We keep losing orders because our small 230 V servo drive has no motor of its own for vertical axes. Builders of packaging and pick-and-place machines want an AC servo motor with a holding brake and a multi-turn absolute encoder, so a lift stays up and knows where it is after a power cut. Please design one: 400 W, 1.27 N m continuous at 3000 rpm, 3.82 N m peak, 5000 rpm top speed. We'd build 10,000 a year, and I'd like parts and assembly to stay under 110 euros.

It has to fit the usual 60 mm servo mount: 50 h7 pilot, 3 mm high, four 6 mm holes on a 70 mm circle for M5 cap screws put in from behind, and a 14 h6 shaft ending 30 mm from the mounting face, with a keyway for a 5 x 5 key. Keep it within 70 mm square, connectors aside, 165 mm long behind the face, and 1.8 kg. Belts pull on the shaft tip with 206 N sideways, plus 69 N along it either way. With all that I want 20,000 hours from the bearings at 3000 rpm. It gets washed down, so IP65, in air from 0 to 40 °C, bolted to an aluminium plate about 250 mm square and 6 mm thick.

The drive runs from a 200 to 230 V line and gives 2.6 A continuous, 7.8 A peak. Its brake output is on/off, 24 V sagging to 21.6 V, good for 0.3 A. With power off the brake must hold 1.5 N m, with under 1° of slack either way. The drive reads position over BiSS-C at 19 bits a turn, supplies 5 V, and has a 3.6 V battery in the encoder cable to keep the turn count. Cables must unplug at the motor, and a tired fitter mustn't be able to swap them.

## Design

**What the shaft tip asks of the bearings**

Everything sits on one shaft: motor, brake and encoder. The first question is where the rear bearing goes. If it sits just behind the winding, the brake can be a module bolted on behind, but the code disc then hangs about 53 mm beyond the bearing. I put the bearing behind the brake instead, which leaves 15 mm of overhang and a span of 111 mm.

The belt's 206 N acts 38 mm ahead of the front bearing's middle. That bearing, a 6202, sees 206 × 149/111 = 277 N, and the rear 6001 sees 71 N. A wave washer pushes the front outer ring rearward with 100 N, more than the 69 N pull, so the shaft never floats forward. With the 69 N pushing inward, the rear bearing carries 169 N of thrust: 0.56 × 71 + 1.6 × 169 = 310 N equivalent. At a catalogue rating of 5.1 kN that gives (5100/310)³ = 4450 million turns, or about 24,700 h at 3000 rpm. The front one lasts longer.

The rear bearing locates the shaft. If the front one did, a 60 K rise would move the code disc about 0.09 mm against the aluminium frame, nearly half the encoder's 0.2 mm optical gap. From the rear bearing it is about 0.01 mm.

**Torque inside a 62 mm square**

The M5 heads must be reachable from behind, so the square body has its corners cut back. From a bolt's axis to the nearest wall is 4.9 mm, and an 8.5 mm head clears by 0.6 mm. That leaves a 56 mm bore for the stator.

The rotor is 29.4 mm across and the stack 46 mm long. Rated torque asks for 1.27/(2π × 0.0147² × 0.046) = 20 kPa of shear at the rotor's surface, and the peak three times that. Surface magnets of NdFeB give it, eight poles under twelve teeth. The magnets stand in two rows offset by 7.5° against cogging, under a glass-fibre band.

A one-piece stator stamping is the simplest to handle, but a winding needle needs a clear lane in each slot. A lane as wide as the 2.4 mm opening takes 20 of the slot's 52 mm², and my two coil sides hold 28.6 mm² of bare copper. That doesn't fit. So each lamination is a chain of twelve teeth on eleven thin hinges: the bonded pack is opened out, wound with 58 turns of 0.56 mm wire a tooth, rolled shut and welded along its seam. I estimate 0.52 N m per ampere hot, so rated torque takes 2.4 A, and the copper loses 3 × 2.44² × 1.9 × 1.35 = 46 W. At 5000 rpm the back EMF is 0.52/√3 × 524 = 157 V hot, about 172 V cold, under the 200 V line.

The pack is shrunk into its housing with 0.08 mm of interference. At 85 °C half of that is gone, so a key on its rim stands by to carry the peak if the pack slips: 3.82/0.028 = 136 N. Its corners are rounded, which leaves 0.05 x 46 mm of flat flank, so about 60 MPa, which 6063 takes.

**Five housings, two ways to make them**

A single die-cast body would need draft along the whole stator bore, and A380 conducts heat about half as well as 6063. The stator housing is therefore a 68 mm length of 6063 extrusion, bored at both ends. The front flange, middle plate, brake housing and encoder cover have bosses, webs and floors, so they are A380 die castings with turned seats. The cost aim rules out milling them: a brake housing from solid starts as 62 × 62 × 45 mm, 0.47 kg, to leave about 0.13 kg.

Four M3 screws, sunk in the mounting face, hold the flange. Four M3 x 50 tie screws clamp brake housing and middle plate from behind. At 0.9 N m a screw, each set clamps with about 6 kN; with a friction of 0.15 at 32 mm radius that holds some 29 N m, well over the peak.

**A brake that an on/off relay can work**

A permanent-magnet brake has no slack, but its release current must stay inside a window, and this supply sags and the coil warms. Springs closing and a coil opening suit a plain relay. Six springs give 127 N. On two lining faces at 18.75 mm mean radius, with at least 0.36 friction, they hold 2 × 0.36 × 127 × 0.01875 = 1.71 N m. When wear has opened the gap from 0.20 to 0.32 mm it is still 1.66 N m. The coil is 89 ohms: 0.27 A, or 0.29 A at 0 °C. I estimate 234 N of pull hot at 21.6 V, against 134 N from the springs when open.

The lined disc rides on a 20 mm square hub. Nominal slack is 0.05/7.5, or 0.4°, there, and 0.2° between armature and spacers.

The magnet body is pressed from soft iron powder with its deep coil groove formed in the die, then turned and ground. Plate and armature are blanked S235, ground flat. Three ground spacers set the air gap.

**Nineteen bits next to an electromagnet**

A magnetic encoder would be cheaper, but the open brake sends its field along the shaft, by my estimate up to 11 mT at the encoder. The angle is therefore read optically: lamp, glass code disc and a photodiode chip with its own BiSS-C port. That chip alone would lose count of the turns in a power cut, so two latches stand a quarter turn apart on the front of the board, just outside a small ring magnet. A counter chip beside them adds up their steps and hands the count to the photodiode chip; the battery keeps latches and counter alive when the drive is off. The latches feel the field along the radius, where I estimate 36 mT from the magnet, over three times the brake's. A steel cup in the cover keeps outside fields away.

**Water and wrong plugs**

O-rings seal both ends of the stator housing and the front of the brake housing. Each 1 mm cord sits in a 0.82 mm gap, about 18 % squeeze. Flat gaskets seal the cover and the sockets, with solid stops setting their squeeze. The shaft's lip seal points outward, so water presses it shut.

Three sockets stand on top: power, brake and encoder. Power has a different shape, and the two signal shrouds have their keys on different walls. Sockets are moulded in glass-filled PBT, and caps in TPE. The phases run in 20 AWG leads to a ring-shaped board that joins the coils; the earth pin mates first, and its lead ends under its own screw on the middle plate. The brake contacts plug straight into a header in the magnet body. Nine 28 AWG leads run to the encoder board, with a loop so the cover can be drawn off.

**Building it on its own shaft**

The rotor is built and balanced on the C45 shaft, then front bearing and flange go on. The potted stator comes down over the magnets on guide posts. The shaft's tip stands in a nest as the anvil while brake hub and rear bearing are pressed on, so neither force passes the front bearing. Brake and rear bearing arrive inside their housing. Then come encoder base, code disc and board, and the cover. Four screws open the encoder; disturbing its hub means setting the zero again.

**Check against the brief**

- Continuous 1.27 N m at 3000 rpm, 400 W: to be tested. I expect 2.4 A of the 2.6 A.
- Peak 3.82 N m: to be tested; I estimate 3.89 N m at 7.8 A, a thin margin. If it falls short, the stack must grow.
- 5000 rpm on a 200 V line: to be tested.
- Mount, shaft and keyway: met as drawn, with a 49.99 x 3 mm pilot, four 6 mm holes on 70 mm, and a 13.995 mm shaft ending at 30 mm with a keyway 5 mm wide and 3 mm deep.
- Size: met, 62.2 mm wide over the labels and 148 mm long.
- Mass 1.8 kg: missed. My sum is 2.0 kg; the long stack and large brake coil cost it, and I keep them for torque and sure release. Before release I need to know whether your customers' machines can carry the extra 0.2 kg; if not, a lighter stack and brake, which aren't drawn, must be worked out, at the cost of a hotter winding and less pull to open the brake.
- Shaft loads: met by calculation, for the shaft too. At the keyway's end, taken as 11 mm round, 206 N × 22.5 mm and the peak torque give about 90 MPa with a notch factor of 2; C45 bears over 200 MPa. 20,000 h: fatigue life is 24,700 h at the rear bearing by calculation; the grease's life in the hot frame is to be tested.
- Brake 1.5 N m: 1.66 N m worn by calculation; friction and release at 21.6 V to be tested.
- Brake current: to be tested. It is 0.29 A at 0 °C by calculation, and the wire's tolerance can use up the rest of the 0.3 A. The coil's drawing needs a lower limit of 24/0.3 = 80 ohms at 0 °C, or 87 at 20 °C. Slack: 0.6° either way at nominal sizes; to keep it under 1°, the tolerances of hub, disc, armature and spacers, not set yet, must add less than 0.4°.
- 40 °C air on the plate: to be tested. I estimate 110 °C in a class F winding. There is no temperature sensor, so the drive's overload trip must protect it; please confirm that yours can be set for this motor.
- IP65: to be tested, with caps on or plugs screwed down.
- 19 bits and BiSS-C: specified, not shown; a photodiode chip that does both must still be named. 5 V supply: not met yet. The chip takes 3.3 V and the lamp 1.5 V, so the board needs a regulator and a lamp driver, which aren't in the model yet. Turn count on the cable's battery: to be tested beside the open brake. Resolution isn't accuracy: 0.01 mm of eccentricity at 11.5 mm radius is 3 arcminutes once a turn.
- Unplugging and no swapping: met at the sockets; the cables' plugs must be made to their keys.
- 110 euros: not costed; parts and assembly must be priced at 10,000 a year before release. Extrusion, castings, stampings and the sintered magnet body serve it.

design.py (build123d, millimetres) builds the pieces and their assembly, and ends with product, the parts list, where each made piece names the folder of its shop programs. Its other words: bodies: what moves as one, the first standing still; joins: how the copies of a body hold; joints: a tree, each at 0 in the pose drawn; after: joints that move first; stops: copies that meet at the end of a range; springs: their two ends; cables: drawn only; order: each copy with the way it comes from, and how far; show: about six seconds of the product at work; stands: false if it is held, hung or bolted down; mounted: what a wall, door or bench holds; part_of: the larger machine; carries: the load of its use; yearly: how many are made in a year; spec: the ratings, loads, sizes and flows of such a product; drives: what moves each axis. Part 1 of 3:

FILE: design.py
"""AC servo motor, 400 W, 60 mm flange class, with holding brake and multi-turn absolute encoder.

Pieces are built with z along the shaft, toward the rear, and y up. Sizes that end in _AT
are measured along the shaft from the mounting face. Sockets and caps stand on their own z.
"""
from functools import cache
from math import cos, radians, sin, tan

from build123d import *


# Outline of the body
SQUARE = 62
HALF = SQUARE / 2
LOBE = 19.7  # half width of a face, between the corner reliefs
RELIEF_R, EDGE_R = 5.5, 1.2
FLANGE_T, HOUSING_AT, PLATE_AT, BRAKE_HOUSING_AT, JOINT_AT, END_AT = 6, 9, 77, 80, 120, 148
TIE_X, TIE_Y = 16.5, 27.6  # flange and tie screws; the cover screws have x and y swapped

# Shop sizes
STOCK = 0.5  # machining stock on die castings
LEAD_IN, ROOT_R = 0.3, 0.6
M2_CLEAR, M3_CLEAR = 2.2, 3.4
M2_DRILL, M3_DRILL, SINK_D = 1.6, 2.5, 6.72
HEAD_SINK = 0.2  # countersunk heads lie below the face
PRESS, SHRINK_FIT, SLIP = 0.03, 0.08, 0.04  # on the diameter
GLUE = 0.06  # on the diameter
MOULD_DRAFT = 1
SPRING_PIN_D, SPRING_PIN_L, SPRING_PIN_CLEAR = 2, 10, 2.1  # ISO 8752
INSERT_D = 3  # M2 heat-set inserts

# Front flange; pilot, bolt circle and shaft end mate with the 60 mm servo flange (50 h7, PCD 70, 14 h6)
CORNER_D, PILOT_D, PILOT_H, BOLT_PCD, BOLT_HOLE = 80, 50, 3, 70, 6
SHAFT_HOLE = 15.8
HEAD_POCKET_W, HEAD_POCKET_H = 6, 3.2
FLANGE_DRAFT, CORE_DRAFT = 1.5, 3
EDGE_BREAK = 0.3  # round the mounting face and its holes
HUB_D, WELL_D, WELL_AT = 41, 51, 2.5  # bearing hub and the ribbed well round it
RIB_T, RIBS = 2.5, 6
SEAL_D, SEAL_W, SEAL_AT = 21, 3, -1.7  # lip seal G 15x21x3; its lip points outward, so that water presses it shut
FRONT_BEARING, WAVE_H = (15, 35, 11), 1.2  # 6202; it floats, and its wave washer presses the rotor against the rear bearing
WAVE_AT = SEAL_AT + SEAL_W
FRONT_BEARING_AT = WAVE_AT + WAVE_H
HUB_END = FRONT_BEARING_AT + FRONT_BEARING[2]

# Stator housing and its joints
HOUSING_L = PLATE_AT - HOUSING_AT
BORE, SPIGOT_L = 56, 3
SHOULDER_D = 54.6  # the bore as extruded; what is left of it stops the stator
STATOR_KEY_ANGLE, STATOR_KEYWAY_W, STATOR_KEYWAY_H = 255, 3, 0.55  # extruded along the bore; the O-rings' rebates are turned below its floor
BOND_PIN, BOND_PIN_DEPTH = (27.6, -16.5), 4.5  # earths the housing to the middle plate, and clocks plate and brake housing
ORING_CORD, REBATE_D, REBATE_L = 1, 57.6, 1.4
GROOVES = [(13.7, 2, 1.2), (15.9, 0.8, 0.4), (17.4, 0.8, 0.4)]  # height, width, depth
TIE_THREAD, TIE_DRILL = 9, 11.5
LABEL, LABEL_R, LABEL_AT = (35.5, 24.5), 1.2, 44
STICKER, STICKER_R, STICKER_AT = (4.5, 9.5), 0.5, 62
LABEL_T = 0.1

# Middle plate
PLATE_T = BRAKE_HOUSING_AT - PLATE_AT
PLATE_HOLE, PLATE_WELL_D, PLATE_WEB, EARTH_BOSS_H = 20, 53.2, 2.5, 2
EARTH_R, EARTH_ANGLE, LUG_TURN, LUG_L, LUG_T, LOCK_WASHER_T = 21.5, -60, 100, 10, 0.6, 0.5
EARTH_SEAT_W, EARTH_SEAT_DEPTH = 6.35, 0.2  # milled bright under the lug

# Brake housing
BRAKE_HOUSING_L = JOINT_AT - BRAKE_HOUSING_AT
BRAKE_HOUSING_DRAFT, SEAM_H, SEAM_ANGLE = 0.75, 0.5, 30
CHAMBER_D, CHAMBER_CAST_D, CHAMBER_DRAFT, CHAMBER_END = 53.5, 52.9, 1.5, 122
BRAKE_END, REAR_BEARING, REAR_BEARING_PLAY = 115, (12, 28, 8), 0.05  # 6001; shut in between wall and brake, it locates the shaft
REAR_BEARING_AT = BRAKE_END + REAR_BEARING_PLAY
RACE_RELIEF_D, RACE_RELIEF_H = 24.6, 0.3  # wall and brake touch the outer ring only
REAR_HUB_D, BOSS_D, BRAKE_PILOT_L = 34.5, 6.5, 3
WALL_AT, COVER_BORE = 125, 54  # outside of the rear wall and its spigot
TAIL_HOLE = 17  # bored with the bearing seat; it passes the sleeve that presses the inner ring on, and centres the encoder
COVER_THREAD, COVER_DRILL = 8.5, 11
BRAKE_PAD_Y, COVER_PAD_Y, PAD_MARGIN, PAD_R = 30.2, 30.35, 0.8, 3.3  # milled seats of the signal sockets

# Encoder cover
GASKET_T, GASKET_SET = 1, 0.8  # free and fitted
COVER_AT = JOINT_AT + GASKET_SET
COVER_L = END_AT - COVER_AT
COVER_DRAFT, COVER_ROOM_DRAFT, COVER_EDGE_R = 1, 1.5, 0.6
COVER_WALL, COVER_ROOM_D = 2.5, 52
COVER_REGISTER_L = WALL_AT - COVER_AT  # its shoulder stops on the rear wall and sets the gasket's squeeze
NOTCH_R, NOTCH_END, COVER_SCREW_AT = 3.3, 126, 143
SHIELD_D, SHIELD_L, SHIELD_T, SHIELD_R = 50.4, 20, 0.46, 3

# Shaft
SHAFT_D, SHAFT_OUT, SHAFT_STEP_AT = 14, 30, -4
KEY_W, KEY_DEPTH, KEY_ANGLE = 5, 3, 20  # keyway for a DIN 6885 key 5 x 5
KEY_L = 22.5
CENTRE_D, CENTRE_DEPTH = 2.5, 3.5
COLLAR_D, CORE_SEAT_D, NECK_D, HUB_SEAT_D, BRAKE_NECK_D, TAIL_D = 19, 17, 16.8, 14.5, 14.2, 8
SHAFT_END, TAIL_THREAD, TAIL_DRILL, TAIL_CENTRE_D = 131, 7.5, 10, 3.6
BEARING_PRESS = 0.01  # k5

# Stator
SHEET, SHEETS, STACK_AT = 0.5, 92, 19
STACK_L = SHEET * SHEETS
STACK_END = STACK_AT + STACK_L
SLOTS, STATOR_BORE, TOOTH_W, SLOT_OPENING = 12, 30.4, 4.6, 2.4
SHOE_U, SLOT_END_U, SLOT_R = 16.3, 24.5, 0.25  # where a tooth's flank starts and ends
HINGE_R, HINGE_HOLE, LANCE_GAP = 27.25, 0.5, 0.02  # the yoke is lanced from each slot to a hinge at the rim
STATOR_KEY_W, STATOR_KEY_H = 2.8, 0.3
PEG_R, PEG_HOLE, PEG_L = 26.1, 1.5, 2
LINER_T, LINER_OUT = 0.15, 3  # the paper, and how far it stands out of the stack
CAP_T, SADDLE_R, FENCE_H = 1, 0.6, 5.5  # end insulator
INNER_FENCE, OUTER_FENCE, PEG_TAB = (0.9, 7.6, 4), (1, 12.2, FENCE_H), (2.5, 4)  # thickness, width, height
WIRE_D, TAIL_U, TAIL_V, TAIL_OUT = 0.56, 19, 2, 0.4
HUB_RECESS_D, HUB_RECESS_H = 43, 0.7  # in the front potting
BOARD_T = 1.6
WINDING_BOARD_AT = STACK_END + FENCE_H
WINDING_BOARD_D, WINDING_BOARD_BORE, WINDING_BOARD_FLAT, WIRE_HOLE = 53, 32, 24.4, 0.8
FIRST_TOOTH, LINK_R, LEAD_PAD_R = 165, 23, 23.6  # where phase U starts; radii of the links and the leads' pads

# Rotor
POLES, SKEW, CORE_D, RIB_W, RIB_H = 8, 7.5, 22.4, 0.8, 0.5
MAGNET_T, MAGNET_EDGE, MAGNET_ARC, BAND_T = 3.3, 1.6, 40, 0.2
RING_D, RING_T, RING_PRESS = 26, 3, 0.04  # balance rings
CORE_BORE = CORE_SEAT_D + RING_PRESS / 2  # a light press; the key carries the torque
CORE_KEY_W, CORE_KEY_PLAY, CORE_KEY_FLOOR, CORE_KEY_TIP = 4, 0.1, 7.55, 7.7  # floor and tip from the axis

# Brake
BRAKE_D, BRAKE_AT, BRAKE_TURN = 52.5, 82, 70
BRAKE_RIM_D, ARMATURE_D, BRAKE_PLAY = 53, 52.4, 0.08
BRAKE_PLATE_T, ARMATURE_T, CARRIER_T, LINING_T, AIR_GAP = 2.4, 3, 1.9, 1, 0.2
DISC_AT = BRAKE_AT + BRAKE_PLATE_T
ARMATURE_AT = DISC_AT + CARRIER_T + 2 * LINING_T
POLE_AT = ARMATURE_AT + ARMATURE_T + AIR_GAP
BRAKE_BODY_L, SPACER_L = BRAKE_END - POLE_AT, POLE_AT - DISC_AT
BRAKE_PCD, BRAKE_SCREWS, SPRINGS, BRAKE_BORE, ARMATURE_BORE = 46.5, 3, 6, 16, 16
BRAKE_PIN_ANGLE, BRAKE_PIN_DEPTH = 240, 6  # clocks the brake in its housing
COIL_ID, COIL_OD, COIL_DEPTH, BOBBIN_T, BOBBIN_L = 27, 41, 19.7, 1, 19.4
CHEEK_R, GATE_FLAT = BOBBIN_T / 2, 0.6  # at the roots of the bobbin's cheeks; a flat on each rim keeps the gate's vestige off the pocket's wall
BRAKE_HEADER, BRAKE_HEADER_Y, LEAD_SLOT_W, LEAD_SLOT_Y = (3.9, 5.6, 3.5), 23.7, 4, 18.5  # under the brake socket
SPRING_POCKET_D, SPRING_POCKET_L, SPRING_D, SPRING_WIRE = 4.2, 11, 3.9, 0.65
SPRING_L, SPRING_FREE, SPRING_COILS = SPRING_POCKET_L + AIR_GAP, 15.2, 10  # 21 N each
SPACER_D, SPACER_BORE, GUIDE_W = 5, 3.2, 5.15
DISC_D, LINING_ID, BRAKE_PLATE_BORE = 40, 35, 28
HUB_AF, HUB_CORNER_R, HUB_AT, HUB_PLAY, HUB_LEAD_IN = 20, 2.5, 81, 0.1, 0.5
HUB_L = ARMATURE_AT - 0.6 - HUB_AT

# Encoder
ENCODER_D, ENCODER_TURN, ENCODER_SCREW_R = 40, 10, 17
ENCODER_BOARD_AT, ENCODER_BOARD_HOLE = 136.4, 7
BASE_WALL, BASE_FLOOR_AT, POST_D, BASE_NOTCH = 1.5, 128.5, 5, (4.4, 2.6)
BASE_ROOT_R, POST_BLEND_R, LAMP_SEAT_D = BASE_WALL / 2, 1, 5.6  # in the base's inside corners; the lamp's collar keeps a flat seat
BASE_PILOT_L, BASE_PLAY, BASE_BORE = 1.3, 0.02, 14.6
BOARD_PIN_R, BOARD_PIN_ANGLES, BOARD_PIN_D, BOARD_PIN_HOLE = 17.6, (25, 155), 1.5, 1.55  # they place the board
ENCODER_THREAD, ENCODER_DRILL = 4.2, 5.6
ENCODER_HUB_D, ENCODER_HUB_AT, ENCODER_FLANGE_D, ENCODER_FLANGE_T = 11, 127, 15, 1.5
CODE_DISC_D, CODE_DISC_BORE, CODE_DISC_T = 27, 10, 1
TURN_MAGNET_D, TURN_MAGNET_T, HUB_SCREW_POCKET = 14, 1.2, 6
TRACK_R, LED_D, SENSOR_W, SENSOR_H = 11.5, 4.8, 4, 1.4
TURN_LATCH, TURN_LATCH_R, TURN_LATCH_ANGLES = (1.3, 2.9, 1.1), 9, (225, 315)  # a quarter turn apart, just outside the turn magnet
TURN_COUNTER, TURN_COUNTER_Y = (3, 3, 0.9), -10.5
OPTICAL_GAP, SHIM_T = 0.2, 0.5  # the shim under the hub is chosen in steps of 0.05 to give this gap
CODE_DISC_AT = ENCODER_BOARD_AT - SENSOR_H - OPTICAL_GAP - CODE_DISC_T
HEADER, HEADER_Y, HEADER_PITCH = (11.1, 5.4, 4.2), -12, 1  # Molex Pico-Clasp, 9 ways
LAMP_PAD_Y, LAMP_PAD_PITCH = 17.6, 2.54

# Sockets and their caps; sizes are width, length, height
POWER_AT = 69
POWER_BASE, POWER_EARS, POWER_EARS_Y = (25, 18, 3.4), (26.2, 10.6), -2.7
POWER_CAP, POWER_DOME = (23.5, 16.5, 2.5), (15, 9, 7.9)
POWER_SHROUD, POWER_PIN_D, POWER_PITCH = (13.5, 7.5, 6.2), 1.1, 3.1
POWER_PINS = [((k - 1.5) * POWER_PITCH, 0) for k in range(4)]  # U, V, W, earth
POWER_WELL, POWER_KEY = (2.3, 5.5), 1.2  # each pin stands in a well of its own; the earth's is shorter, as a key
POWER_PIN_Z, POWER_TUNNEL_D, EARTH_PIN_LEAD = 3.2, 1.8, 1  # each barrel lies in a tunnel; the earth pin makes first
POWER_SCREWS, POWER_HEAD_D = [(9.4, 5), (-9.4, -5)], 4.3  # outside the gasket's ring
POWER_INSERTS = [(x, -y) for x, y in POWER_SCREWS]  # for the plug's two M2 screws
POWER_CORING, POWER_CORING_Y = (11, 2.2), 5.9
POWER_WINDOW, POWER_WINDOW_AT, POWER_COLLAR_L = (13.2, 6.5), 70.2, 4.7
BRAKE_SOCKET_X, BRAKE_SOCKET_AT, ENCODER_SOCKET_X, ENCODER_SOCKET_AT = 9, 106, 10.3, 131
SIGNAL_BASE, SIGNAL_STEP, SIGNAL_STEP_H = (17, 20), (16, 19), 3.1
BRAKE_SOCKET_H, ENCODER_SOCKET_H = 5.6, 2.8
SIGNAL_CAP, SIGNAL_DOME = (18, 21, 2.9), (14, 18.5, 8)
SIGNAL_SHROUD, SIGNAL_WINDOW, SIGNAL_WINDOW_DEPTH = (10, 8.2, 6.5), (9, 7.4), 10
SIGNAL_SCREWS = [(-1.5, 6.2), (1.5, -6.2)]  # under the cap or plug, which seals on the rim
SIGNAL_INSERTS, INSERT_BOSS_R = [(4.2, 6.2), (-4.2, -6.2)], 2.8  # for the plug's two M2 screws
SOCKET_FLOOR, SOCKET_THREAD, SOCKET_DRILL = 1.4, 3, 4.1
SOCKET_GASKET_T, FOOT_H, FOOT_D, FOOT_ROOM = 1.5, 1.2, 3.6, 3.8  # a foot round each screw sets the squeeze
SIGNAL_PIN_D, SIGNAL_TUNNEL_D, SHROUD_WALL = 0.8, 1.3, 0.9
BRAKE_PINS, BRAKE_RIB_W, BRAKE_SPIKE_L = [(0, 1.27), (0, -1.27)], 3.2, 5  # their tails plug into the brake's header
ENCODER_PINS = [(u, w) for u in (2, 0, -2) for w in (1.9, 0, -1.9)]
SIGNAL_KEY, BRAKE_KEY, ENCODER_KEY = 1.6, (2, 3.2), (4.1, 0)  # on a long and on a short wall, so that neither plug enters the other's socket
CAP_WALL, CAP_GRIP, SOCKET_WALL, WINDOW_R = 0.8, 0.4, 1.1, 1.7
PIN_WALL, PIN_TAIL, PIN_L, SIGNAL_PIN_SINK = 1.2, 2.2, 4, 0.1
PIN_PLAY, PIN_STRIP, LANCE_L, LANCE_W, LANCE_CATCH = 0.1, 0.15, 2, 0.4, 0.3
COLLAR_L, COLLAR_WALL = 5.2, 0.9  # lines the window under a socket

BOTTOM = (Align.CENTER, Align.CENTER, Align.MIN)
TOP = (Align.CENTER, Align.CENTER, Align.MAX)
TIES = [(sx * TIE_X, sy * TIE_Y) for sx, sy in ((1, 1), (-1, 1), (-1, -1), (1, -1))]
COVER_SCREWS = [(y, x) for x, y in TIES]


def polar(r, angle):
    return r * cos(radians(angle)), r * sin(radians(angle))


BRAKE_HOLES = [polar(BRAKE_PCD / 2, 60 + 360 * k / BRAKE_SCREWS) for k in range(BRAKE_SCREWS)]
BRAKE_MOUNTS = [polar(BRAKE_PCD / 2, BRAKE_TURN + 60 + 360 * k / BRAKE_SCREWS) for k in range(BRAKE_SCREWS)]
SPRING_SEATS = [polar(BRAKE_PCD / 2, 30 + 360 * k / SPRINGS) for k in range(SPRINGS)]
ENCODER_MOUNTS = [polar(ENCODER_SCREW_R, ENCODER_TURN + a) for a in (0, 180)]
BRAKE_PIN, BRAKE_PIN_MOUNT = (polar(BRAKE_PCD / 2, BRAKE_PIN_ANGLE + a) for a in (0, BRAKE_TURN))
BOARD_PINS = [polar(BOARD_PIN_R, a) for a in BOARD_PIN_ANGLES]
TEETH = [FIRST_TOOTH + 360 * k / SLOTS for k in range(SLOTS)]


# ---------------------------------------------------------------- sketches and features that pieces share

def body_outline(z=0):
    """The square with its four corner reliefs."""
    with BuildSketch() as sketch:
        Rectangle(SQUARE, 2 * LOBE)
        Rectangle(2 * LOBE, SQUARE)
        fillet(sketch.vertices().sort_by_distance((0, 0, 0))[4:], EDGE_R)
        fillet(sketch.vertices().sort_by_distance((0, 0, 0))[:4], RELIEF_R)
    return Pos(0, 0, z) * sketch.sketch


def section(points):
    """A half section of (diameter, z) points, to be revolved about Z."""
    with BuildSketch(Plane.XZ) as sketch:
        with BuildLine():
            Polyline([(d / 2, z) for d, z in points], close=True)
        make_face()
    return sketch.sketch


def rounded(size, r, z=0, at=(0, 0)):
    with BuildSketch(Plane.XY.offset(z)) as sketch:
        with Locations(at):
            RectangleRounded(size[0], size[1], r)
    return sketch.sketch


def annulus(outer, inner, z=0):
    with BuildSketch(Plane.XY.offset(z)) as sketch:
        Circle(outer / 2)
        if inner:
            Circle(inner / 2, mode=Mode.SUBTRACT)
    return sketch.sketch


def drafted(sketch, amount, draft):
    """The sketch extruded along z, its walls leaning in by the draft (out, if that is negative)."""
    solids = []
    for face in sketch.faces():
        plane = Plane((0, 0, face.center().Z), z_dir=(0, 0, amount))
        prism = Solid.extrude(face, (0, 0, amount))
        solids.append(prism.draft([f for f in prism.faces() if abs(f.normal_at().Z) < 0.5], plane, draft))
    return solids


def corner_notches(places, r, z=0):
    """Pockets round screw heads, open to both faces of their corner."""
    with BuildSketch(Plane.XY.offset(z)) as sketch:
        for x, y in places:
            with Locations((x + (r if x > 0 else -r), y + (r if y > 0 else -r))):
                RectangleRounded(4 * r, 4 * r, r)
    return sketch.sketch


def roots(part, *levels):
    """The inside corners of a casting that lie on the floors at those heights."""
    floors = [f for f in part.faces().filter_by(Plane.XY) if any(abs(f.center().Z - z) < 0.01 for z in levels)]
    walls = [f for f in part.faces() if f not in floors]
    return [e for f in floors for e in f.edges()
            if any(e in w.edges() and (w.bounding_box().center().Z - f.center().Z) * f.normal_at().Z > 0 for w in walls)]


def seat(y, x, z):
    """A plane on top of the motor: its x as the motor's, its z up."""
    return Plane((x, y, z), x_dir=(1, 0, 0), z_dir=(0, 1, 0))


def tapped(d, core, thread, drill):
    """The room of a blind tapped hole that enters at z = 0, downward."""
    point = core / 2 / tan(radians(59))
    with BuildPart(mode=Mode.PRIVATE) as hole:
        revolve(section([(0, 0), (d, 0), (d, -thread), (core, -thread), (core, point - drill), (0, -drill)]), Axis.Z)
    return hole.part


def drilled(d, depth):
    """The room of a blind hole that enters at z = 0, downward; its point lies beyond that depth."""
    with BuildPart(mode=Mode.PRIVATE) as hole:
        revolve(section([(0, 0), (d, 0), (d, -depth), (0, -depth - d / 2 / tan(radians(59)))]), Axis.Z)
    return hole.part


def ring(outer, inner, length):
    with BuildPart() as part:
        extrude(annulus(outer, inner), length)
    return part.part


def turned(points):
    with BuildPart() as part:
        revolve(section(points), Axis.Z)
    return part.part


def spigot(z, way):
    """The outside of a joint spigot, from its tip to the rim of the joint face at z."""
    d, tip = BORE - SLIP, z + way * SPIGOT_L
    return [(d - 2 * LEAD_IN, tip), (d, tip - way * LEAD_IN), (d, z)]


def mouth(z, way):
    """The mouth of a joint bore with its O-ring rebate, from the face at z inward."""
    return [(REBATE_D + 0.4, z), (REBATE_D, z + way * 0.2), (REBATE_D, z + way * REBATE_L),
            (BORE + 2 * LEAD_IN, z + way * REBATE_L), (BORE, z + way * (REBATE_L + LEAD_IN))]


FAR = CORNER_D + 4  # a diameter beyond every outline


# ---------------------------------------------------------------- housings

FLANGE_FRONT = [(SHAFT_HOLE, -PILOT_H), (PILOT_D - 0.8, -PILOT_H), (PILOT_D - 0.01, 0.4 - PILOT_H), (PILOT_D - 0.01, 0), (FAR, 0)]
FLANGE_BORE = [(FRONT_BEARING[1] + 1, HUB_END), (FRONT_BEARING[1] + 0.01, HUB_END - 0.5), (FRONT_BEARING[1] + 0.01, WAVE_AT),
               (SEAL_D + 2 * LEAD_IN, WAVE_AT), (SEAL_D, WAVE_AT - LEAD_IN), (SEAL_D, SEAL_AT), (SHAFT_HOLE, SEAL_AT), (SHAFT_HOLE, -PILOT_H - 1)]


@cache
def flange_casting():
    """The flange as cast; the die parts at the stock on the mounting face."""
    with BuildPart() as cast:
        with BuildSketch(Plane.XY.offset(-STOCK), mode=Mode.PRIVATE) as plan:
            Rectangle(SQUARE, SQUARE)
            Circle(CORNER_D / 2, mode=Mode.INTERSECT)
        add(drafted(plan.sketch, FLANGE_T + STOCK, FLANGE_DRAFT))
        with BuildSketch(Plane.XY.offset(FLANGE_T), mode=Mode.PRIVATE) as plan:
            offset(body_outline(), -(FLANGE_T + STOCK) * tan(radians(FLANGE_DRAFT)) - 0.01)
        add(drafted(plan.sketch, HOUSING_AT - FLANGE_T + STOCK, FLANGE_DRAFT))
        add(drafted(annulus(PILOT_D + 3 * STOCK, 0, -STOCK), -PILOT_H, CORE_DRAFT))
        add(drafted(annulus(BORE + 3 * STOCK, 0, HOUSING_AT + STOCK), SPIGOT_L, CORE_DRAFT))
        top = HOUSING_AT + SPIGOT_L + STOCK
        add(drafted(annulus(WELL_D + 1, 0, top), WELL_AT - top, CORE_DRAFT), mode=Mode.SUBTRACT)
        add(drafted(annulus(HUB_D + 1, 0, WELL_AT), HUB_END + STOCK - WELL_AT, FLANGE_DRAFT))
        with BuildSketch(Plane.XY.offset(WELL_AT), mode=Mode.PRIVATE) as plan:
            with PolarLocations((HUB_D + WELL_D) / 4, RIBS):
                Rectangle((WELL_D - HUB_D) / 2 + 3, RIB_T)
        add(drafted(plan.sketch, FLANGE_T - WELL_AT, CORE_DRAFT))
        d, floor = FRONT_BEARING[1] - 2 * STOCK, WAVE_AT + STOCK
        revolve(section([(0, HUB_END + STOCK), (d + 0.4, HUB_END + STOCK), (d - 1, floor), (SEAL_D - 1, floor), (SEAL_D - 1.4, SEAL_AT + STOCK),
                         (SHAFT_HOLE - 1, SEAL_AT + STOCK), (SHAFT_HOLE - 1.3, -PILOT_H - STOCK), (0, -PILOT_H - STOCK)]), Axis.Z, mode=Mode.SUBTRACT)
        fillet(roots(cast, WELL_AT, floor, -STOCK, SEAL_AT + STOCK, HOUSING_AT + STOCK), ROOT_R)
    return cast.part


def make_front_flange():
    with BuildPart() as flange:
        add(flange_casting())
        revolve(section([*FLANGE_FRONT, (FAR, -5), (SHAFT_HOLE, -5)]), Axis.Z, mode=Mode.SUBTRACT)
        rim = HOUSING_AT + SPIGOT_L
        revolve(section([(HUB_D + 4, rim), *spigot(HOUSING_AT, 1), (FAR, HOUSING_AT), (FAR, HUB_END + 1), (HUB_D + 4, HUB_END + 1)]), Axis.Z, mode=Mode.SUBTRACT)
        revolve(section([(0, HUB_END + 1), (HUB_D + 4, HUB_END + 1), (HUB_D + 4, HUB_END), *FLANGE_BORE, (0, -PILOT_H - 1)]), Axis.Z, mode=Mode.SUBTRACT)
        chamfer(flange.faces().filter_by(Plane.XY).sort_by(Axis.Z)[2].outer_wire().edges(), EDGE_BREAK)
        with Locations(-Plane.XY), PolarLocations(BOLT_PCD / 2, 4, 45):
            CounterSinkHole(BOLT_HOLE / 2, BOLT_HOLE / 2 + EDGE_BREAK, HOUSING_AT, 90)
        with BuildSketch():
            with Locations([(x, y + (3 if y > 0 else -3)) for x, y in TIES]):
                SlotCenterToCenter(6, HEAD_POCKET_W, rotation=90)
        extrude(amount=HEAD_POCKET_H, mode=Mode.SUBTRACT)
        with Locations(TIES):
            Hole(M3_CLEAR / 2)
    return flange.part


def housing_profile():
    """The outside of the extrusion, with three grooves above and below each side panel."""
    with BuildSketch() as profile:
        add(body_outline())
        for y, width, depth in GROOVES:
            with GridLocations(SQUARE, 2 * y, 2, 2):
                RectangleRounded(2 * depth, width, 0.3, mode=Mode.SUBTRACT)
    return profile.sketch


def extruded_bore():
    with BuildSketch() as hollow:
        Circle(SHOULDER_D / 2)
        with PolarLocations(BORE / 2 + STATOR_KEYWAY_H, 1, STATOR_KEY_ANGLE):
            RectangleRounded(3, STATOR_KEYWAY_W, 0.2, align=(Align.MAX, Align.CENTER))
    return hollow.sketch


STATOR_SEAT = [*mouth(0, 1), (BORE, STACK_END - HOUSING_AT), (SHOULDER_D - 1, STACK_END - HOUSING_AT)]
PLATE_SEAT = [*mouth(HOUSING_L, -1), (BORE, HOUSING_L - SPIGOT_L - LEAD_IN), (SHOULDER_D - 1, HOUSING_L - SPIGOT_L - LEAD_IN)]


def make_stator_housing():
    with BuildPart() as housing:
        extrude(housing_profile() - extruded_bore(), HOUSING_L)
        for bore in (STATOR_SEAT, PLATE_SEAT):
            revolve(section([(0, bore[0][1]), *bore, (0, bore[-1][1])]), Axis.Z, mode=Mode.SUBTRACT)
        with Locations((*BOND_PIN, HOUSING_L)):
            add(drilled(SPRING_PIN_D, BOND_PIN_DEPTH), mode=Mode.SUBTRACT)
        for end in (Plane.XY.offset(HOUSING_L), -Plane.XY):
            with Locations(end), Locations(TIES):
                add(tapped(3, M3_DRILL, TIE_THREAD, TIE_DRILL), mode=Mode.SUBTRACT)
        extrude(seat(HALF, 0, POWER_WINDOW_AT - HOUSING_AT) * rounded(POWER_WINDOW, WINDOW_R), -6, mode=Mode.SUBTRACT)
        with Locations(seat(HALF, 0, POWER_AT - HOUSING_AT)), Locations(POWER_SCREWS):
            add(tapped(2, M2_DRILL, SOCKET_THREAD, SOCKET_DRILL), mode=Mode.SUBTRACT)
    return housing.part


@cache
def plate_casting():
    """The middle plate as cast; the die parts at the stock on its front face."""
    with BuildPart() as cast:
        add(drafted(body_outline(-STOCK), PLATE_T + 2 * STOCK, FLANGE_DRAFT))
        for z, way, floor in ((-STOCK, -1, 0), (PLATE_T + STOCK, 1, PLATE_WEB)):
            add(drafted(annulus(BORE + 3 * STOCK, 0, z), way * SPIGOT_L, CORE_DRAFT))
            add(drafted(annulus(PLATE_WELL_D, 0, z + way * SPIGOT_L), floor - z - way * SPIGOT_L, CORE_DRAFT), mode=Mode.SUBTRACT)
        add(drafted(annulus(PLATE_HOLE + 0.3, 0, PLATE_WEB), -PLATE_WEB, CORE_DRAFT), mode=Mode.SUBTRACT)
        with BuildSketch(Plane.XY.offset(PLATE_WEB), mode=Mode.PRIVATE) as plan:
            with Locations(polar(EARTH_R, EARTH_ANGLE)):
                Circle(BOSS_D / 2)
        add(drafted(plan.sketch, EARTH_BOSS_H, CORE_DRAFT))
        fillet(roots(cast, -STOCK, 0, PLATE_WEB, PLATE_T + STOCK), ROOT_R)
    return cast.part


EARTH_SEAT = [Vector(polar(EARTH_R, EARTH_ANGLE)) + polar(along, EARTH_ANGLE + LUG_TURN) for along in (0, LUG_L - 2.5)]


def make_middle_plate():
    with BuildPart() as plate:
        add(plate_casting())
        for z, way in ((0, -1), (PLATE_T, 1)):
            tip, past = z + way * SPIGOT_L, z + way * (SPIGOT_L + 1)
            revolve(section([(PLATE_WELL_D - 2, tip), *spigot(z, way), (FAR, z), (FAR, past), (PLATE_WELL_D - 2, past)]), Axis.Z, mode=Mode.SUBTRACT)
        with Locations(TIES):
            Hole(M3_CLEAR / 2)
        with Locations(polar(EARTH_R, EARTH_ANGLE)):
            Hole(1.5)
        with Locations(BOND_PIN):
            Hole(SPRING_PIN_D / 2)
        with BuildSketch(Plane.XY.offset(EARTH_SEAT_DEPTH)):
            SlotArc(Edge.make_line(*EARTH_SEAT), EARTH_SEAT_W)
        extrude(amount=-1, mode=Mode.SUBTRACT)
    return plate.part


# The brake housing's own z starts at its front face
BRAKE_SEAT, BEARING_FLOOR, WALL = (z - BRAKE_HOUSING_AT for z in (BRAKE_END, REAR_BEARING_AT + REAR_BEARING[2], WALL_AT))
CHAMBER = [*mouth(0, 1), (BORE, SPIGOT_L + LEAD_IN), (CHAMBER_D + 2 * LEAD_IN, SPIGOT_L + LEAD_IN), (CHAMBER_D, SPIGOT_L + 2 * LEAD_IN),
           (CHAMBER_D, BRAKE_SEAT - BRAKE_PILOT_L - 0.5), (BRAKE_D, BRAKE_SEAT - BRAKE_PILOT_L), (BRAKE_D, BRAKE_SEAT)]
REAR_SEAT = [(REAR_BEARING[1] + 1, BRAKE_SEAT), (REAR_BEARING[1] + 0.01, BRAKE_SEAT + 0.5), (REAR_BEARING[1] + 0.01, BEARING_FLOOR),
             (RACE_RELIEF_D, BEARING_FLOOR), (RACE_RELIEF_D, BEARING_FLOOR + RACE_RELIEF_H), (TAIL_HOLE, BEARING_FLOOR + RACE_RELIEF_H), (TAIL_HOLE, WALL + 1)]
REAR_FACE = [(TAIL_HOLE, WALL - LEAD_IN), (TAIL_HOLE + 2 * LEAD_IN, WALL),
             (COVER_BORE - 0.1 - 2 * LEAD_IN, WALL), (COVER_BORE - 0.1, WALL - LEAD_IN), (COVER_BORE - 0.1, BRAKE_HOUSING_L), (FAR, BRAKE_HOUSING_L)]
PAD = (SIGNAL_BASE[0] + 2 * PAD_MARGIN + 8, SIGNAL_BASE[1] + 2 * PAD_MARGIN)  # it runs out over the near edge


@cache
def brake_housing_casting():
    """The brake housing as cast; the die parts at the bevel of its front edge."""
    floor, top = CHAMBER_END - BRAKE_HOUSING_AT, WALL + STOCK
    with BuildPart() as cast:
        add(drafted(body_outline(SEAM_H), BRAKE_HOUSING_L + STOCK - SEAM_H, BRAKE_HOUSING_DRAFT))
        add(drafted(body_outline(SEAM_H), -SEAM_H - STOCK, SEAM_ANGLE))
        add(drafted(annulus(COVER_BORE + 3 * STOCK, 0, BRAKE_HOUSING_L + STOCK), WALL - BRAKE_HOUSING_L, CORE_DRAFT))
        with BuildPart(mode=Mode.SUBTRACT) as chamber:
            add(drafted(annulus(CHAMBER_CAST_D, 0, -STOCK), floor + STOCK, CHAMBER_DRAFT))
            fillet(chamber.edges().sort_by(Axis.Z)[-1], 2.5)
        rise = BRAKE_SEAT - STOCK - floor
        add(drafted(annulus(REAR_HUB_D + 1, 0, floor), rise, CORE_DRAFT))
        fillet(roots(cast, floor, BRAKE_HOUSING_L + STOCK), ROOT_R + 0.2)
        with BuildSketch(Plane.XY.offset(floor), mode=Mode.PRIVATE) as plan:
            with PolarLocations(21.5, RIBS, ENCODER_TURN):
                Rectangle(11, RIB_T + 1)
        add(drafted(plan.sketch, rise + 3, CORE_DRAFT))
        with BuildSketch(Plane.XY.offset(floor), mode=Mode.PRIVATE) as plan:
            with PolarLocations(BRAKE_PCD / 2 + 0.5, BRAKE_SCREWS, BRAKE_TURN + 60):
                RectangleRounded(BOSS_D + 2, BOSS_D + 1, 2)
            with PolarLocations(BRAKE_PCD / 2 + 1, 1, BRAKE_TURN + BRAKE_PIN_ANGLE):
                RectangleRounded(BOSS_D + 1, BOSS_D - 1, 2)
        add(drafted(plan.sketch, rise, CORE_DRAFT))
        d = REAR_BEARING[1] - 2 * STOCK
        revolve(section([(0, BRAKE_SEAT - STOCK), (d + 0.4, BRAKE_SEAT - STOCK), (d - 0.6, BEARING_FLOOR - STOCK),
                         (TAIL_HOLE - 0.8, BEARING_FLOOR - STOCK), (TAIL_HOLE - 1.5, top), (0, top)]), Axis.Z, mode=Mode.SUBTRACT)
    return cast.part


def socket_seat(y, x, z):
    """The room that the mill takes for a signal socket: pad, window and two tapped holes."""
    with BuildPart(mode=Mode.PRIVATE) as room:
        extrude(rounded(PAD, PAD_R, at=(4, 0)), 1)
        extrude(rounded(SIGNAL_WINDOW, WINDOW_R), -SIGNAL_WINDOW_DEPTH)
        with Locations(SIGNAL_SCREWS):
            add(tapped(2, M2_DRILL, SOCKET_THREAD, SOCKET_DRILL))
    return seat(y, x, z) * room.part


def make_brake_housing():
    with BuildPart() as housing:
        add(brake_housing_casting())
        revolve(section([(0, -1), (FAR, -1), (FAR, 0), *CHAMBER, *REAR_SEAT, (0, REAR_SEAT[-1][1])]), Axis.Z, mode=Mode.SUBTRACT)
        revolve(section([*REAR_FACE, (FAR, WALL + 3), (TAIL_HOLE, WALL + 3)]), Axis.Z, mode=Mode.SUBTRACT)
        with Locations(TIES):
            Hole(M3_CLEAR / 2)
        with Locations(Plane.XY.offset(BRAKE_HOUSING_L)), Locations(COVER_SCREWS):
            add(tapped(3, M3_DRILL, COVER_THREAD, COVER_DRILL), mode=Mode.SUBTRACT)
        with Locations(Plane.XY.offset(WALL)):
            with Locations(BRAKE_MOUNTS):
                CounterSinkHole(M3_CLEAR / 2, SINK_D / 2 + HEAD_SINK, WALL - BRAKE_SEAT, 90)
            with Locations(BRAKE_PIN_MOUNT):
                Hole(SPRING_PIN_CLEAR / 2, WALL - BRAKE_SEAT)
            with Locations(ENCODER_MOUNTS):
                add(tapped(2, M2_DRILL, ENCODER_THREAD, ENCODER_DRILL), mode=Mode.SUBTRACT)
        with Locations(BOND_PIN):
            add(drilled(SPRING_PIN_CLEAR, BOND_PIN_DEPTH), rotation=(180, 0, 0), mode=Mode.SUBTRACT)
        add(socket_seat(BRAKE_PAD_Y, BRAKE_SOCKET_X, BRAKE_SOCKET_AT - BRAKE_HOUSING_AT), mode=Mode.SUBTRACT)
    return housing.part


COVER_MOUTH = [(COVER_BORE + 2 * LEAD_IN, 0), (COVER_BORE, LEAD_IN), (COVER_BORE, COVER_REGISTER_L), (COVER_ROOM_D - 1, COVER_REGISTER_L)]


@cache
def cover_casting():
    """The encoder cover as cast; the die parts at the stock on its joint face."""
    with BuildPart() as cast:
        add(drafted(body_outline(-STOCK), COVER_L + STOCK, COVER_DRAFT))
        fillet(cast.faces().sort_by(Axis.Z)[-1].edges(), COVER_EDGE_R)
        add(drafted(corner_notches(COVER_SCREWS, NOTCH_R + 0.3, COVER_L), COVER_SCREW_AT - END_AT, CORE_DRAFT), mode=Mode.SUBTRACT)
        with BuildPart(mode=Mode.SUBTRACT) as room:
            add(drafted(annulus(COVER_ROOM_D, 0, -STOCK), COVER_L - COVER_WALL + STOCK, COVER_ROOM_DRAFT))
            fillet(room.edges().sort_by(Axis.Z)[-1], 2)
    return cast.part


def make_encoder_cover():
    with BuildPart() as cover:
        add(cover_casting())
        revolve(section([(0, -1), (FAR, -1), (FAR, 0), *COVER_MOUTH, (0, COVER_MOUTH[-1][1])]), Axis.Z, mode=Mode.SUBTRACT)
        extrude(corner_notches(TIES, NOTCH_R), NOTCH_END - COVER_AT, mode=Mode.SUBTRACT)
        with Locations(COVER_SCREWS):
            Hole(M3_CLEAR / 2)
        add(socket_seat(COVER_PAD_Y, ENCODER_SOCKET_X, ENCODER_SOCKET_AT - COVER_AT), mode=Mode.SUBTRACT)
    return cover.part


def cover_gasket_outline():
    with BuildSketch() as sketch:
        offset(body_outline(), -0.1)
        Circle(COVER_BORE / 2, mode=Mode.SUBTRACT)
        add(corner_notches(TIES, NOTCH_R - 0.5), mode=Mode.SUBTRACT)
        add(corner_notches(COVER_SCREWS, M3_CLEAR / 2), mode=Mode.SUBTRACT)
    return sketch.sketch


def make_cover_gasket():
    with BuildPart() as gasket:
        extrude(cover_gasket_outline(), GASKET_T)
    return gasket.part


SHIELD_AT = END_AT - COVER_WALL - SHIELD_L
SHIELD_WINDOW, SHIELD_WINDOW_Z = (11, 8), ENCODER_SOCKET_AT + 1 - SHIELD_AT


def cup(d, r, length):
    with BuildPart(mode=Mode.PRIVATE) as body:
        Cylinder(d / 2, length, align=BOTTOM)
        fillet(body.edges().sort_by(Axis.Z)[-1], r)
    return body.part


def make_shield():
    with BuildPart() as shield:
        add(cup(SHIELD_D, SHIELD_R, SHIELD_L))
        add(cup(SHIELD_D - 2 * SHIELD_T, SHIELD_R - SHIELD_T, SHIELD_L - SHIELD_T), mode=Mode.SUBTRACT)
        extrude(seat(HALF, ENCODER_SOCKET_X, SHIELD_WINDOW_Z) * rounded(SHIELD_WINDOW, 2), -15, mode=Mode.SUBTRACT)
    return shield.part


def make_rating_label():
    with BuildPart() as label:
        extrude(rounded(LABEL, LABEL_R), LABEL_T)
    return label.part


def make_inspection_sticker():
    with BuildPart() as sticker:
        extrude(rounded(STICKER, STICKER_R), LABEL_T)
    return sticker.part


# ---------------------------------------------------------------- rotor

RING_AT = STACK_AT - RING_T
SHAFT_STEPS = [  # diameter, from, to
    (SHAFT_D - 0.005, -SHAFT_OUT, SHAFT_STEP_AT),
    (FRONT_BEARING[0] + BEARING_PRESS, SHAFT_STEP_AT, HUB_END),
    (COLLAR_D, HUB_END, RING_AT),
    (CORE_SEAT_D + RING_PRESS, RING_AT, STACK_END + RING_T + 1),
    (NECK_D, STACK_END + RING_T + 1, HUB_AT),
    (HUB_SEAT_D + PRESS, HUB_AT, HUB_AT + HUB_L + 1),
    (BRAKE_NECK_D, HUB_AT + HUB_L + 1, REAR_BEARING_AT),
    (REAR_BEARING[0] + BEARING_PRESS, REAR_BEARING_AT, REAR_BEARING_AT + REAR_BEARING[2] + 0.5),
    (TAIL_D - 0.01, REAR_BEARING_AT + REAR_BEARING[2] + 0.5, SHAFT_END),
]


def shaft_profile(steps=SHAFT_STEPS):
    """(diameter, z) from tip to tail; each step has its lead-in on the side that faces its end of the shaft. A low step is all lead-in."""
    points = []
    for (d, start, end), after in zip(steps, [*(d for d, *_ in steps[1:]), 0]):
        lead = 0.2 if start >= RING_AT and end < SHAFT_END else LEAD_IN
        points += [(d - 2 * lead, start), (d, start + lead)] if start < RING_AT else [(d, start)]
        if end < RING_AT:
            points += [(d, end)]
        else:
            points += [(d, end - lead), (d - 2 * lead, end)] if d - after > 2 * LEAD_IN else [(d, end - 0.6)]
    return points


def make_shaft():
    with BuildPart() as shaft:
        revolve(section([(0, -SHAFT_OUT), *shaft_profile(), (0, SHAFT_END)]), Axis.Z)
        with BuildSketch(seat(SHAFT_D / 2 - KEY_DEPTH, 0, -SHAFT_OUT)):
            SlotOverall(2 * KEY_L, KEY_W, rotation=90)
        extrude(amount=KEY_DEPTH, mode=Mode.SUBTRACT)
        with BuildSketch(seat(CORE_KEY_FLOOR, 0, (STACK_AT + HUB_AT) / 2)):
            SlotCenterToCenter(HUB_AT - STACK_AT, CORE_KEY_W, rotation=90)
        extrude(amount=KEY_DEPTH, mode=Mode.SUBTRACT)
        with Locations(-Plane.XY.offset(-SHAFT_OUT)):
            CounterSinkHole(0.8, CENTRE_D / 2, CENTRE_DEPTH - 0.5, 60)
        with Locations((0, 0, SHAFT_END)):
            add(tapped(3, M3_DRILL, TAIL_THREAD, TAIL_DRILL), mode=Mode.SUBTRACT)
            CounterSinkHole(M3_DRILL / 2, TAIL_CENTRE_D / 2, 2, 60)
    return shaft.part


def rotor_outline():
    """The poles stand half the skew off the key, so that the rear half of the stack, turned over, gives the whole skew."""
    with BuildSketch() as sketch:
        Circle(CORE_D / 2)
        with PolarLocations(CORE_D / 2, POLES, 180 / POLES - SKEW / 2):
            RectangleRounded(2 * RIB_H, RIB_W, 0.25)
        Circle(CORE_BORE / 2, mode=Mode.SUBTRACT)
        with Locations((0, CORE_KEY_TIP)):
            Rectangle(CORE_KEY_W - CORE_KEY_PLAY, 2, align=(Align.CENTER, Align.MIN))
    return sketch.sketch


def make_rotor_lamination():
    with BuildPart() as lamination:
        extrude(rotor_outline(), SHEET)
    return lamination.part


MAGNET_R = CORE_D / 2 + MAGNET_T


def make_magnet():
    """A crowned segment: its edges are half as thick as its middle."""
    inner, half = CORE_D / 2 + GLUE / 2, MAGNET_ARC / 2
    with BuildPart() as magnet:
        with BuildSketch():
            with BuildLine():
                root = ThreePointArc(polar(inner, -half), (inner, 0), polar(inner, half))
                crown = ThreePointArc(polar(inner + MAGNET_EDGE, -half), (MAGNET_R, 0), polar(inner + MAGNET_EDGE, half))
                Line(root @ 0, crown @ 0)
                Line(root @ 1, crown @ 1)
            make_face()
        extrude(amount=STACK_L / 2)
    return magnet.part


def make_magnet_band():
    return ring(2 * (MAGNET_R + BAND_T), 2 * MAGNET_R, STACK_L)


def bush(outer, inner, length, c=LEAD_IN):
    """(diameter, z) round a ring with four chamfers."""
    return [(inner + 2 * c, 0), (outer - 2 * c, 0), (outer, c), (outer, length - c), (outer - 2 * c, length), (inner + 2 * c, length), (inner, length - c), (inner, c)]


def make_balance_ring():
    return turned(bush(RING_D, CORE_SEAT_D, RING_T))


# ---------------------------------------------------------------- stator

def turn(point, angle):
    c, s = cos(radians(angle)), sin(radians(angle))
    return point[0] * c - point[1] * s, point[0] * s + point[1] * c


HALF_PITCH = 180 / SLOTS
SLOT_FLOOR = SLOT_END_U / cos(radians(HALF_PITCH))
THROAT = SHOE_U / cos(radians(HALF_PITCH)) - SLOT_OPENING / 2 * tan(radians(HALF_PITCH))
HINGES = [polar(HINGE_R, 360 * k / SLOTS) for k in range(1, SLOTS)]
SEAM_GROOVE = [(HINGE_R, 0), (BORE / 2 + 0.5, 0)]  # in place of a twelfth hinge; a laser weld along it shuts the wound ring


def slot_outline():
    """The slot that is centred on +x, with its opening to the bore: (x, y, corner radius)."""
    flank = [turn((u, TOOTH_W / 2), -HALF_PITCH) for u in (SHOE_U, SLOT_END_U)]
    side = [(STATOR_BORE / 2 - 1, -SLOT_OPENING / 2, 0), (THROAT, -SLOT_OPENING / 2, 0), (*flank[0], SLOT_R), (*flank[1], SLOT_R)]
    return [*side, (SLOT_FLOOR, 0, 0), *[(x, -y, r) for x, y, r in side[::-1]]]


@cache
def slot_room():
    with BuildSketch() as sketch:
        with BuildLine():
            Polyline([(x, y) for x, y, r in slot_outline()], close=True)
        make_face()
        fillet([v for v in sketch.vertices() if abs(v.Y) > SLOT_OPENING / 2 + 0.1], SLOT_R)
    return sketch.sketch


def stator_rim():
    with BuildSketch() as sketch:
        Circle((BORE + SHRINK_FIT) / 2)
        with PolarLocations(BORE / 2, 1, STATOR_KEY_ANGLE):
            RectangleRounded(2 * STATOR_KEY_H, STATOR_KEY_W, 0.25)
    return sketch.sketch


def make_stator_lamination():
    """A chain of twelve teeth on eleven hinges, parted on +x. The bonded stack is opened out flat, wound tooth by tooth, and rolled shut."""
    with BuildPart() as lamination:
        with BuildSketch():
            add(stator_rim())
            Circle(STATOR_BORE / 2, mode=Mode.SUBTRACT)
            with PolarLocations(0, SLOTS):
                add(slot_room(), mode=Mode.SUBTRACT)
                Rectangle(HINGE_R, LANCE_GAP, align=(Align.MIN, Align.CENTER), mode=Mode.SUBTRACT)
            SlotArc(Edge.make_line(*SEAM_GROOVE), HINGE_HOLE, mode=Mode.SUBTRACT)
            with Locations(HINGES):
                Circle(HINGE_HOLE / 2, mode=Mode.SUBTRACT)
            with PolarLocations(PEG_R, SLOTS, HALF_PITCH):
                Circle(PEG_HOLE / 2, mode=Mode.SUBTRACT)
        extrude(amount=SHEET)
    return lamination.part


def saddle(lining=0):
    """What the wire is wound round: the tooth on +x with both its end insulators, z = 0 in the middle of the stack."""
    with BuildPart(mode=Mode.PRIVATE) as core:
        with BuildSketch(Plane.YZ.offset(SHOE_U)):
            RectangleRounded(TOOTH_W + 2 * lining, STACK_L + 2 * (CAP_T + lining), SADDLE_R + lining)
        extrude(amount=SLOT_END_U - SHOE_U)
    return core.part


def half_width(u, lining):
    """From the middle of a tooth to the middle of its slot, less a lining."""
    return u * tan(radians(HALF_PITCH)) - lining / cos(radians(HALF_PITCH))


def bay(lining=0):
    """The tooth on +x with the halves of its two slots."""
    with BuildSketch() as sketch:
        ends = (SHOE_U + lining, SLOT_END_U - lining)
        Polygon(*[(u, -half_width(u, lining)) for u in ends], *[(u, half_width(u, lining)) for u in ends[::-1]], align=None)
    return sketch.sketch


@cache
def make_slot_liner():
    """Aramid laminate, wrapped round the tooth and over both saddles without a seam at the stack's ends. Its flaps cover shoe and yoke,
    shut the slot, and fold over the wound coil to part it from the next phase."""
    with BuildPart() as liner:
        extrude(bay() - bay(LINER_T), STACK_L / 2 + LINER_OUT, both=True)
        add(saddle(LINER_T))
        add(saddle(), mode=Mode.SUBTRACT)
        with BuildSketch():
            add(bay())
            with PolarLocations(0, 2, -HALF_PITCH, 4 * HALF_PITCH):
                add(slot_room(), mode=Mode.SUBTRACT)
            with Locations((SHOE_U - 1, 0)):
                Rectangle(SLOT_END_U, TOOTH_W + 2 * SLOT_R + 0.1, align=(Align.MIN, Align.CENTER), mode=Mode.INTERSECT)
        extrude(amount=STACK_L / 2, both=True, mode=Mode.SUBTRACT)
    return liner.part


@cache
def make_end_insulator():
    """Caps one end of the tooth on +x: a saddle for the wire, two fences for the coil's head, and a peg."""
    with BuildPart() as insulator:
        with Locations((0, 0, -STACK_L / 2)):
            add(saddle())
        split(bisect_by=Plane.XY)
        for u, way, (thick, wide, high) in ((SHOE_U, -1, INNER_FENCE), (SLOT_END_U, 1, OUTER_FENCE)):
            with BuildSketch(Plane.XY.offset(CAP_T), mode=Mode.PRIVATE) as plan:
                with Locations((u + way * thick / 2, 0)):
                    Rectangle(thick, wide)
            extrude(plan.sketch, -CAP_T)
            add(drafted(plan.sketch, high - CAP_T, 0.6))
        with Locations((SLOT_END_U + PEG_TAB[0] / 2, 0)):
            Box(*PEG_TAB, CAP_T, align=BOTTOM)
        with Locations((PEG_R, 0)):
            Cylinder(PEG_HOLE / 2 - 0.05, PEG_L, align=TOP)
    return insulator.part

@cache
def make_coil():
    """The winding on the tooth on +x, in layers of 13, 12, 13, 10, 7 and 3 turns; two tails rise through the board."""
    width, length = TOOTH_W + 2 * LINER_T, STACK_L + 2 * (CAP_T + LINER_T)
    with BuildPart() as coil:
        for u in (SHOE_U + LINER_T, SLOT_END_U - LINER_T):
            build = half_width(u, LINER_T) - width / 2
            with BuildSketch(Plane.YZ.offset(u)):
                RectangleRounded(width + 2 * build, length + 2 * build, build + SADDLE_R + LINER_T)
        loft(ruled=True)
        add(saddle(LINER_T), mode=Mode.SUBTRACT)
        with Locations([(TAIL_U, v, STACK_L / 2 + 2) for v in (-TAIL_V, TAIL_V)]):
            Cylinder(WIRE_D / 2, FENCE_H + BOARD_T + TAIL_OUT - 2, align=BOTTOM)
    return coil.part


def potting(d, way):
    """Resin round the coil heads at one end, cast under vacuum so that it also soaks the coils in their slots; way is 1 at the rear, -1 at the front."""
    middle = Pos(0, 0, -STACK_L / 2) * Rot(90 - 90 * way, 0, 0)
    with BuildPart(mode=Mode.PRIVATE) as resin:
        extrude(annulus(d, STATOR_BORE + 0.2), FENCE_H)
        for part in (middle * make_coil(), middle * make_slot_liner(), make_end_insulator()):
            with PolarLocations(0, SLOTS):
                add(part, mode=Mode.SUBTRACT)
    return resin.part


def make_front_potting():
    with BuildPart() as resin:
        add(potting(BORE, -1))
        extrude(annulus(HUB_RECESS_D, 0, FENCE_H), -HUB_RECESS_H, mode=Mode.SUBTRACT)
    return resin.part


def make_rear_potting():
    """With the twelve bars of resin that fill the slots' openings."""
    root, side = STATOR_BORE / 2 - 1, SLOT_OPENING / 2
    with BuildPart() as resin:
        add(potting(SHOULDER_D, 1))
        with BuildSketch():
            with PolarLocations(0, SLOTS, HALF_PITCH):
                Polygon((root, -side), (THROAT, -side), (SHOE_U / cos(radians(HALF_PITCH)), 0), (THROAT, side), (root, side), align=None)
            Circle(STATOR_BORE / 2 + 0.1, mode=Mode.SUBTRACT)
        extrude(amount=-STACK_L)
    return resin.part


COIL_TAILS = [[turn((TAIL_U, v), a) for v in (-TAIL_V, TAIL_V)] for a in TEETH]


def make_winding_board():
    with BuildPart() as board:
        with BuildSketch():
            add(annulus(WINDING_BOARD_D, WINDING_BOARD_BORE))
            with Locations((0, WINDING_BOARD_FLAT)):
                Rectangle(WINDING_BOARD_D, 5, align=(Align.CENTER, Align.MIN), mode=Mode.SUBTRACT)
            with Locations([p for pair in COIL_TAILS for p in pair]):
                Circle(WIRE_HOLE / 2, mode=Mode.SUBTRACT)
        extrude(amount=BOARD_T)
    return board.part


# ---------------------------------------------------------------- brake

BRAKE_PILOT = [(BRAKE_D - BRAKE_PLAY - 2 * LEAD_IN, BRAKE_BODY_L), (BRAKE_D - BRAKE_PLAY, BRAKE_BODY_L - LEAD_IN),
               (BRAKE_D - BRAKE_PLAY, BRAKE_BODY_L - BRAKE_PILOT_L - 0.7), (BRAKE_RIM_D, BRAKE_BODY_L - BRAKE_PILOT_L - 1.2)]
LEAD_SLOT_DEPTH = BRAKE_END - BRAKE_SOCKET_AT + BRAKE_HEADER[1] / 2
LEAD_SLOT = [turn((BRAKE_SOCKET_X, y), -BRAKE_TURN) for y in (LEAD_SLOT_Y, BRAKE_RIM_D / 2 + 2)]


def make_brake_body():
    """The magnet body; z = 0 is its pole face. The slot for the header points at the brake socket."""
    with BuildPart() as body:
        revolve(section([(0, 0), (BRAKE_RIM_D, 0), *BRAKE_PILOT[::-1], (0, BRAKE_BODY_L)]), Axis.Z)
        Hole(BRAKE_BORE / 2)
        extrude(annulus(COIL_OD, COIL_ID), COIL_DEPTH, mode=Mode.SUBTRACT)
        with Locations(SPRING_SEATS):
            Cylinder(SPRING_POCKET_D / 2, SPRING_POCKET_L, align=BOTTOM, mode=Mode.SUBTRACT)
        with Locations(BRAKE_HOLES):
            Hole(1.5)
        with BuildSketch(Plane.XY.offset(BRAKE_BODY_L)):
            SlotArc(Edge.make_line(*LEAD_SLOT), LEAD_SLOT_W)
        extrude(amount=-LEAD_SLOT_DEPTH, mode=Mode.SUBTRACT)
        extrude(annulus(RACE_RELIEF_D, 0, BRAKE_BODY_L), -RACE_RELIEF_H, mode=Mode.SUBTRACT)
        with Locations((*BRAKE_PIN, BRAKE_BODY_L)):
            add(drilled(SPRING_PIN_D, BRAKE_PIN_DEPTH), mode=Mode.SUBTRACT)
    return body.part


BOBBIN_ID, BOBBIN_D = COIL_ID + 0.1, COIL_OD - 0.4
BOBBIN_AT = POLE_AT + COIL_DEPTH - BOBBIN_L
BOBBIN_BARREL_D, CHEEK_ROOT = BOBBIN_ID + 2 * BOBBIN_T + 0.1, BOBBIN_T + 0.15  # the cheeks thicken toward the barrel
WINDING_ROOM = [(BOBBIN_D, BOBBIN_T), (BOBBIN_BARREL_D, CHEEK_ROOT), (BOBBIN_BARREL_D, BOBBIN_L - CHEEK_ROOT), (BOBBIN_D, BOBBIN_L - BOBBIN_T)]
BOBBIN_MOUTH_R, BOBBIN_GATE_Y = CHEEK_R + BOBBIN_T, BOBBIN_D / 2 - GATE_FLAT


def make_bobbin():
    """Its wall keeps its thickness round both corners. The gate flats lie on +y, drafted both ways from the parting line."""
    with BuildPart() as bobbin:
        revolve(section([(BOBBIN_ID, 0), (BOBBIN_D, 0), *WINDING_ROOM, (BOBBIN_D, BOBBIN_L), (BOBBIN_ID + 0.35, BOBBIN_L)]), Axis.Z)
        fillet(bobbin.edges().filter_by(GeomType.CIRCLE).sort_by(SortBy.RADIUS)[2:4], CHEEK_R)
        fillet(bobbin.edges().filter_by(GeomType.CIRCLE).sort_by(SortBy.RADIUS)[:2], BOBBIN_MOUTH_R)
        with BuildSketch(Plane((0, BOBBIN_GATE_Y, 0))):
            Polygon((0, 0), polar(BOBBIN_D / 2, -MOULD_DRAFT), (0, BOBBIN_D / 2), polar(BOBBIN_D / 2, 180 + MOULD_DRAFT), align=None)
        extrude(amount=BOBBIN_L, mode=Mode.SUBTRACT)
    return bobbin.part


def make_brake_coil():
    """Layer wound: 26 layers of about 69 turns."""
    with BuildPart() as coil:
        revolve(section(WINDING_ROOM), Axis.Z)
        fillet(coil.edges().filter_by(GeomType.CIRCLE).sort_by(SortBy.RADIUS)[:2], CHEEK_R)
    return coil.part


def make_brake_potting():
    # The resin also runs into the bobbin's mouth and over its gate flats
    top, deep = COIL_DEPTH - BOBBIN_L, BRAKE_BODY_L - LEAD_SLOT_DEPTH
    return turned([(COIL_ID, 0.2), (COIL_OD, 0.2), (COIL_OD, deep), (BOBBIN_D, deep), (BOBBIN_D, top), (COIL_ID, top)])


def make_brake_spring():
    return ring(SPRING_D, SPRING_D - 2 * SPRING_WIRE, SPRING_L)


def make_brake_header():
    """Its top is z = 0; a funnel leads each tail into its contact."""
    d = SIGNAL_PIN_D - PIN_PLAY - PRESS
    with BuildPart() as header:
        Box(*BRAKE_HEADER, align=TOP)
        with Locations(BRAKE_PINS):
            CounterSinkHole(d / 2, d / 2 + 0.6, BRAKE_HEADER[2] - 0.5, 90)
    return header.part


def make_armature():
    with BuildPart() as armature:
        with BuildSketch():
            add(annulus(ARMATURE_D, ARMATURE_BORE))
            with PolarLocations(BRAKE_PCD / 2 + 3, BRAKE_SCREWS, 60):
                SlotCenterToCenter(6, GUIDE_W, mode=Mode.SUBTRACT)
        extrude(amount=ARMATURE_T)
    return armature.part


def make_brake_plate():
    with BuildPart() as plate:
        extrude(annulus(ARMATURE_D, BRAKE_PLATE_BORE), BRAKE_PLATE_T)
        with Locations(BRAKE_HOLES):
            Hole(SPACER_BORE / 2)
    return plate.part


def make_spacer():
    return ring(SPACER_D, SPACER_BORE, SPACER_L)
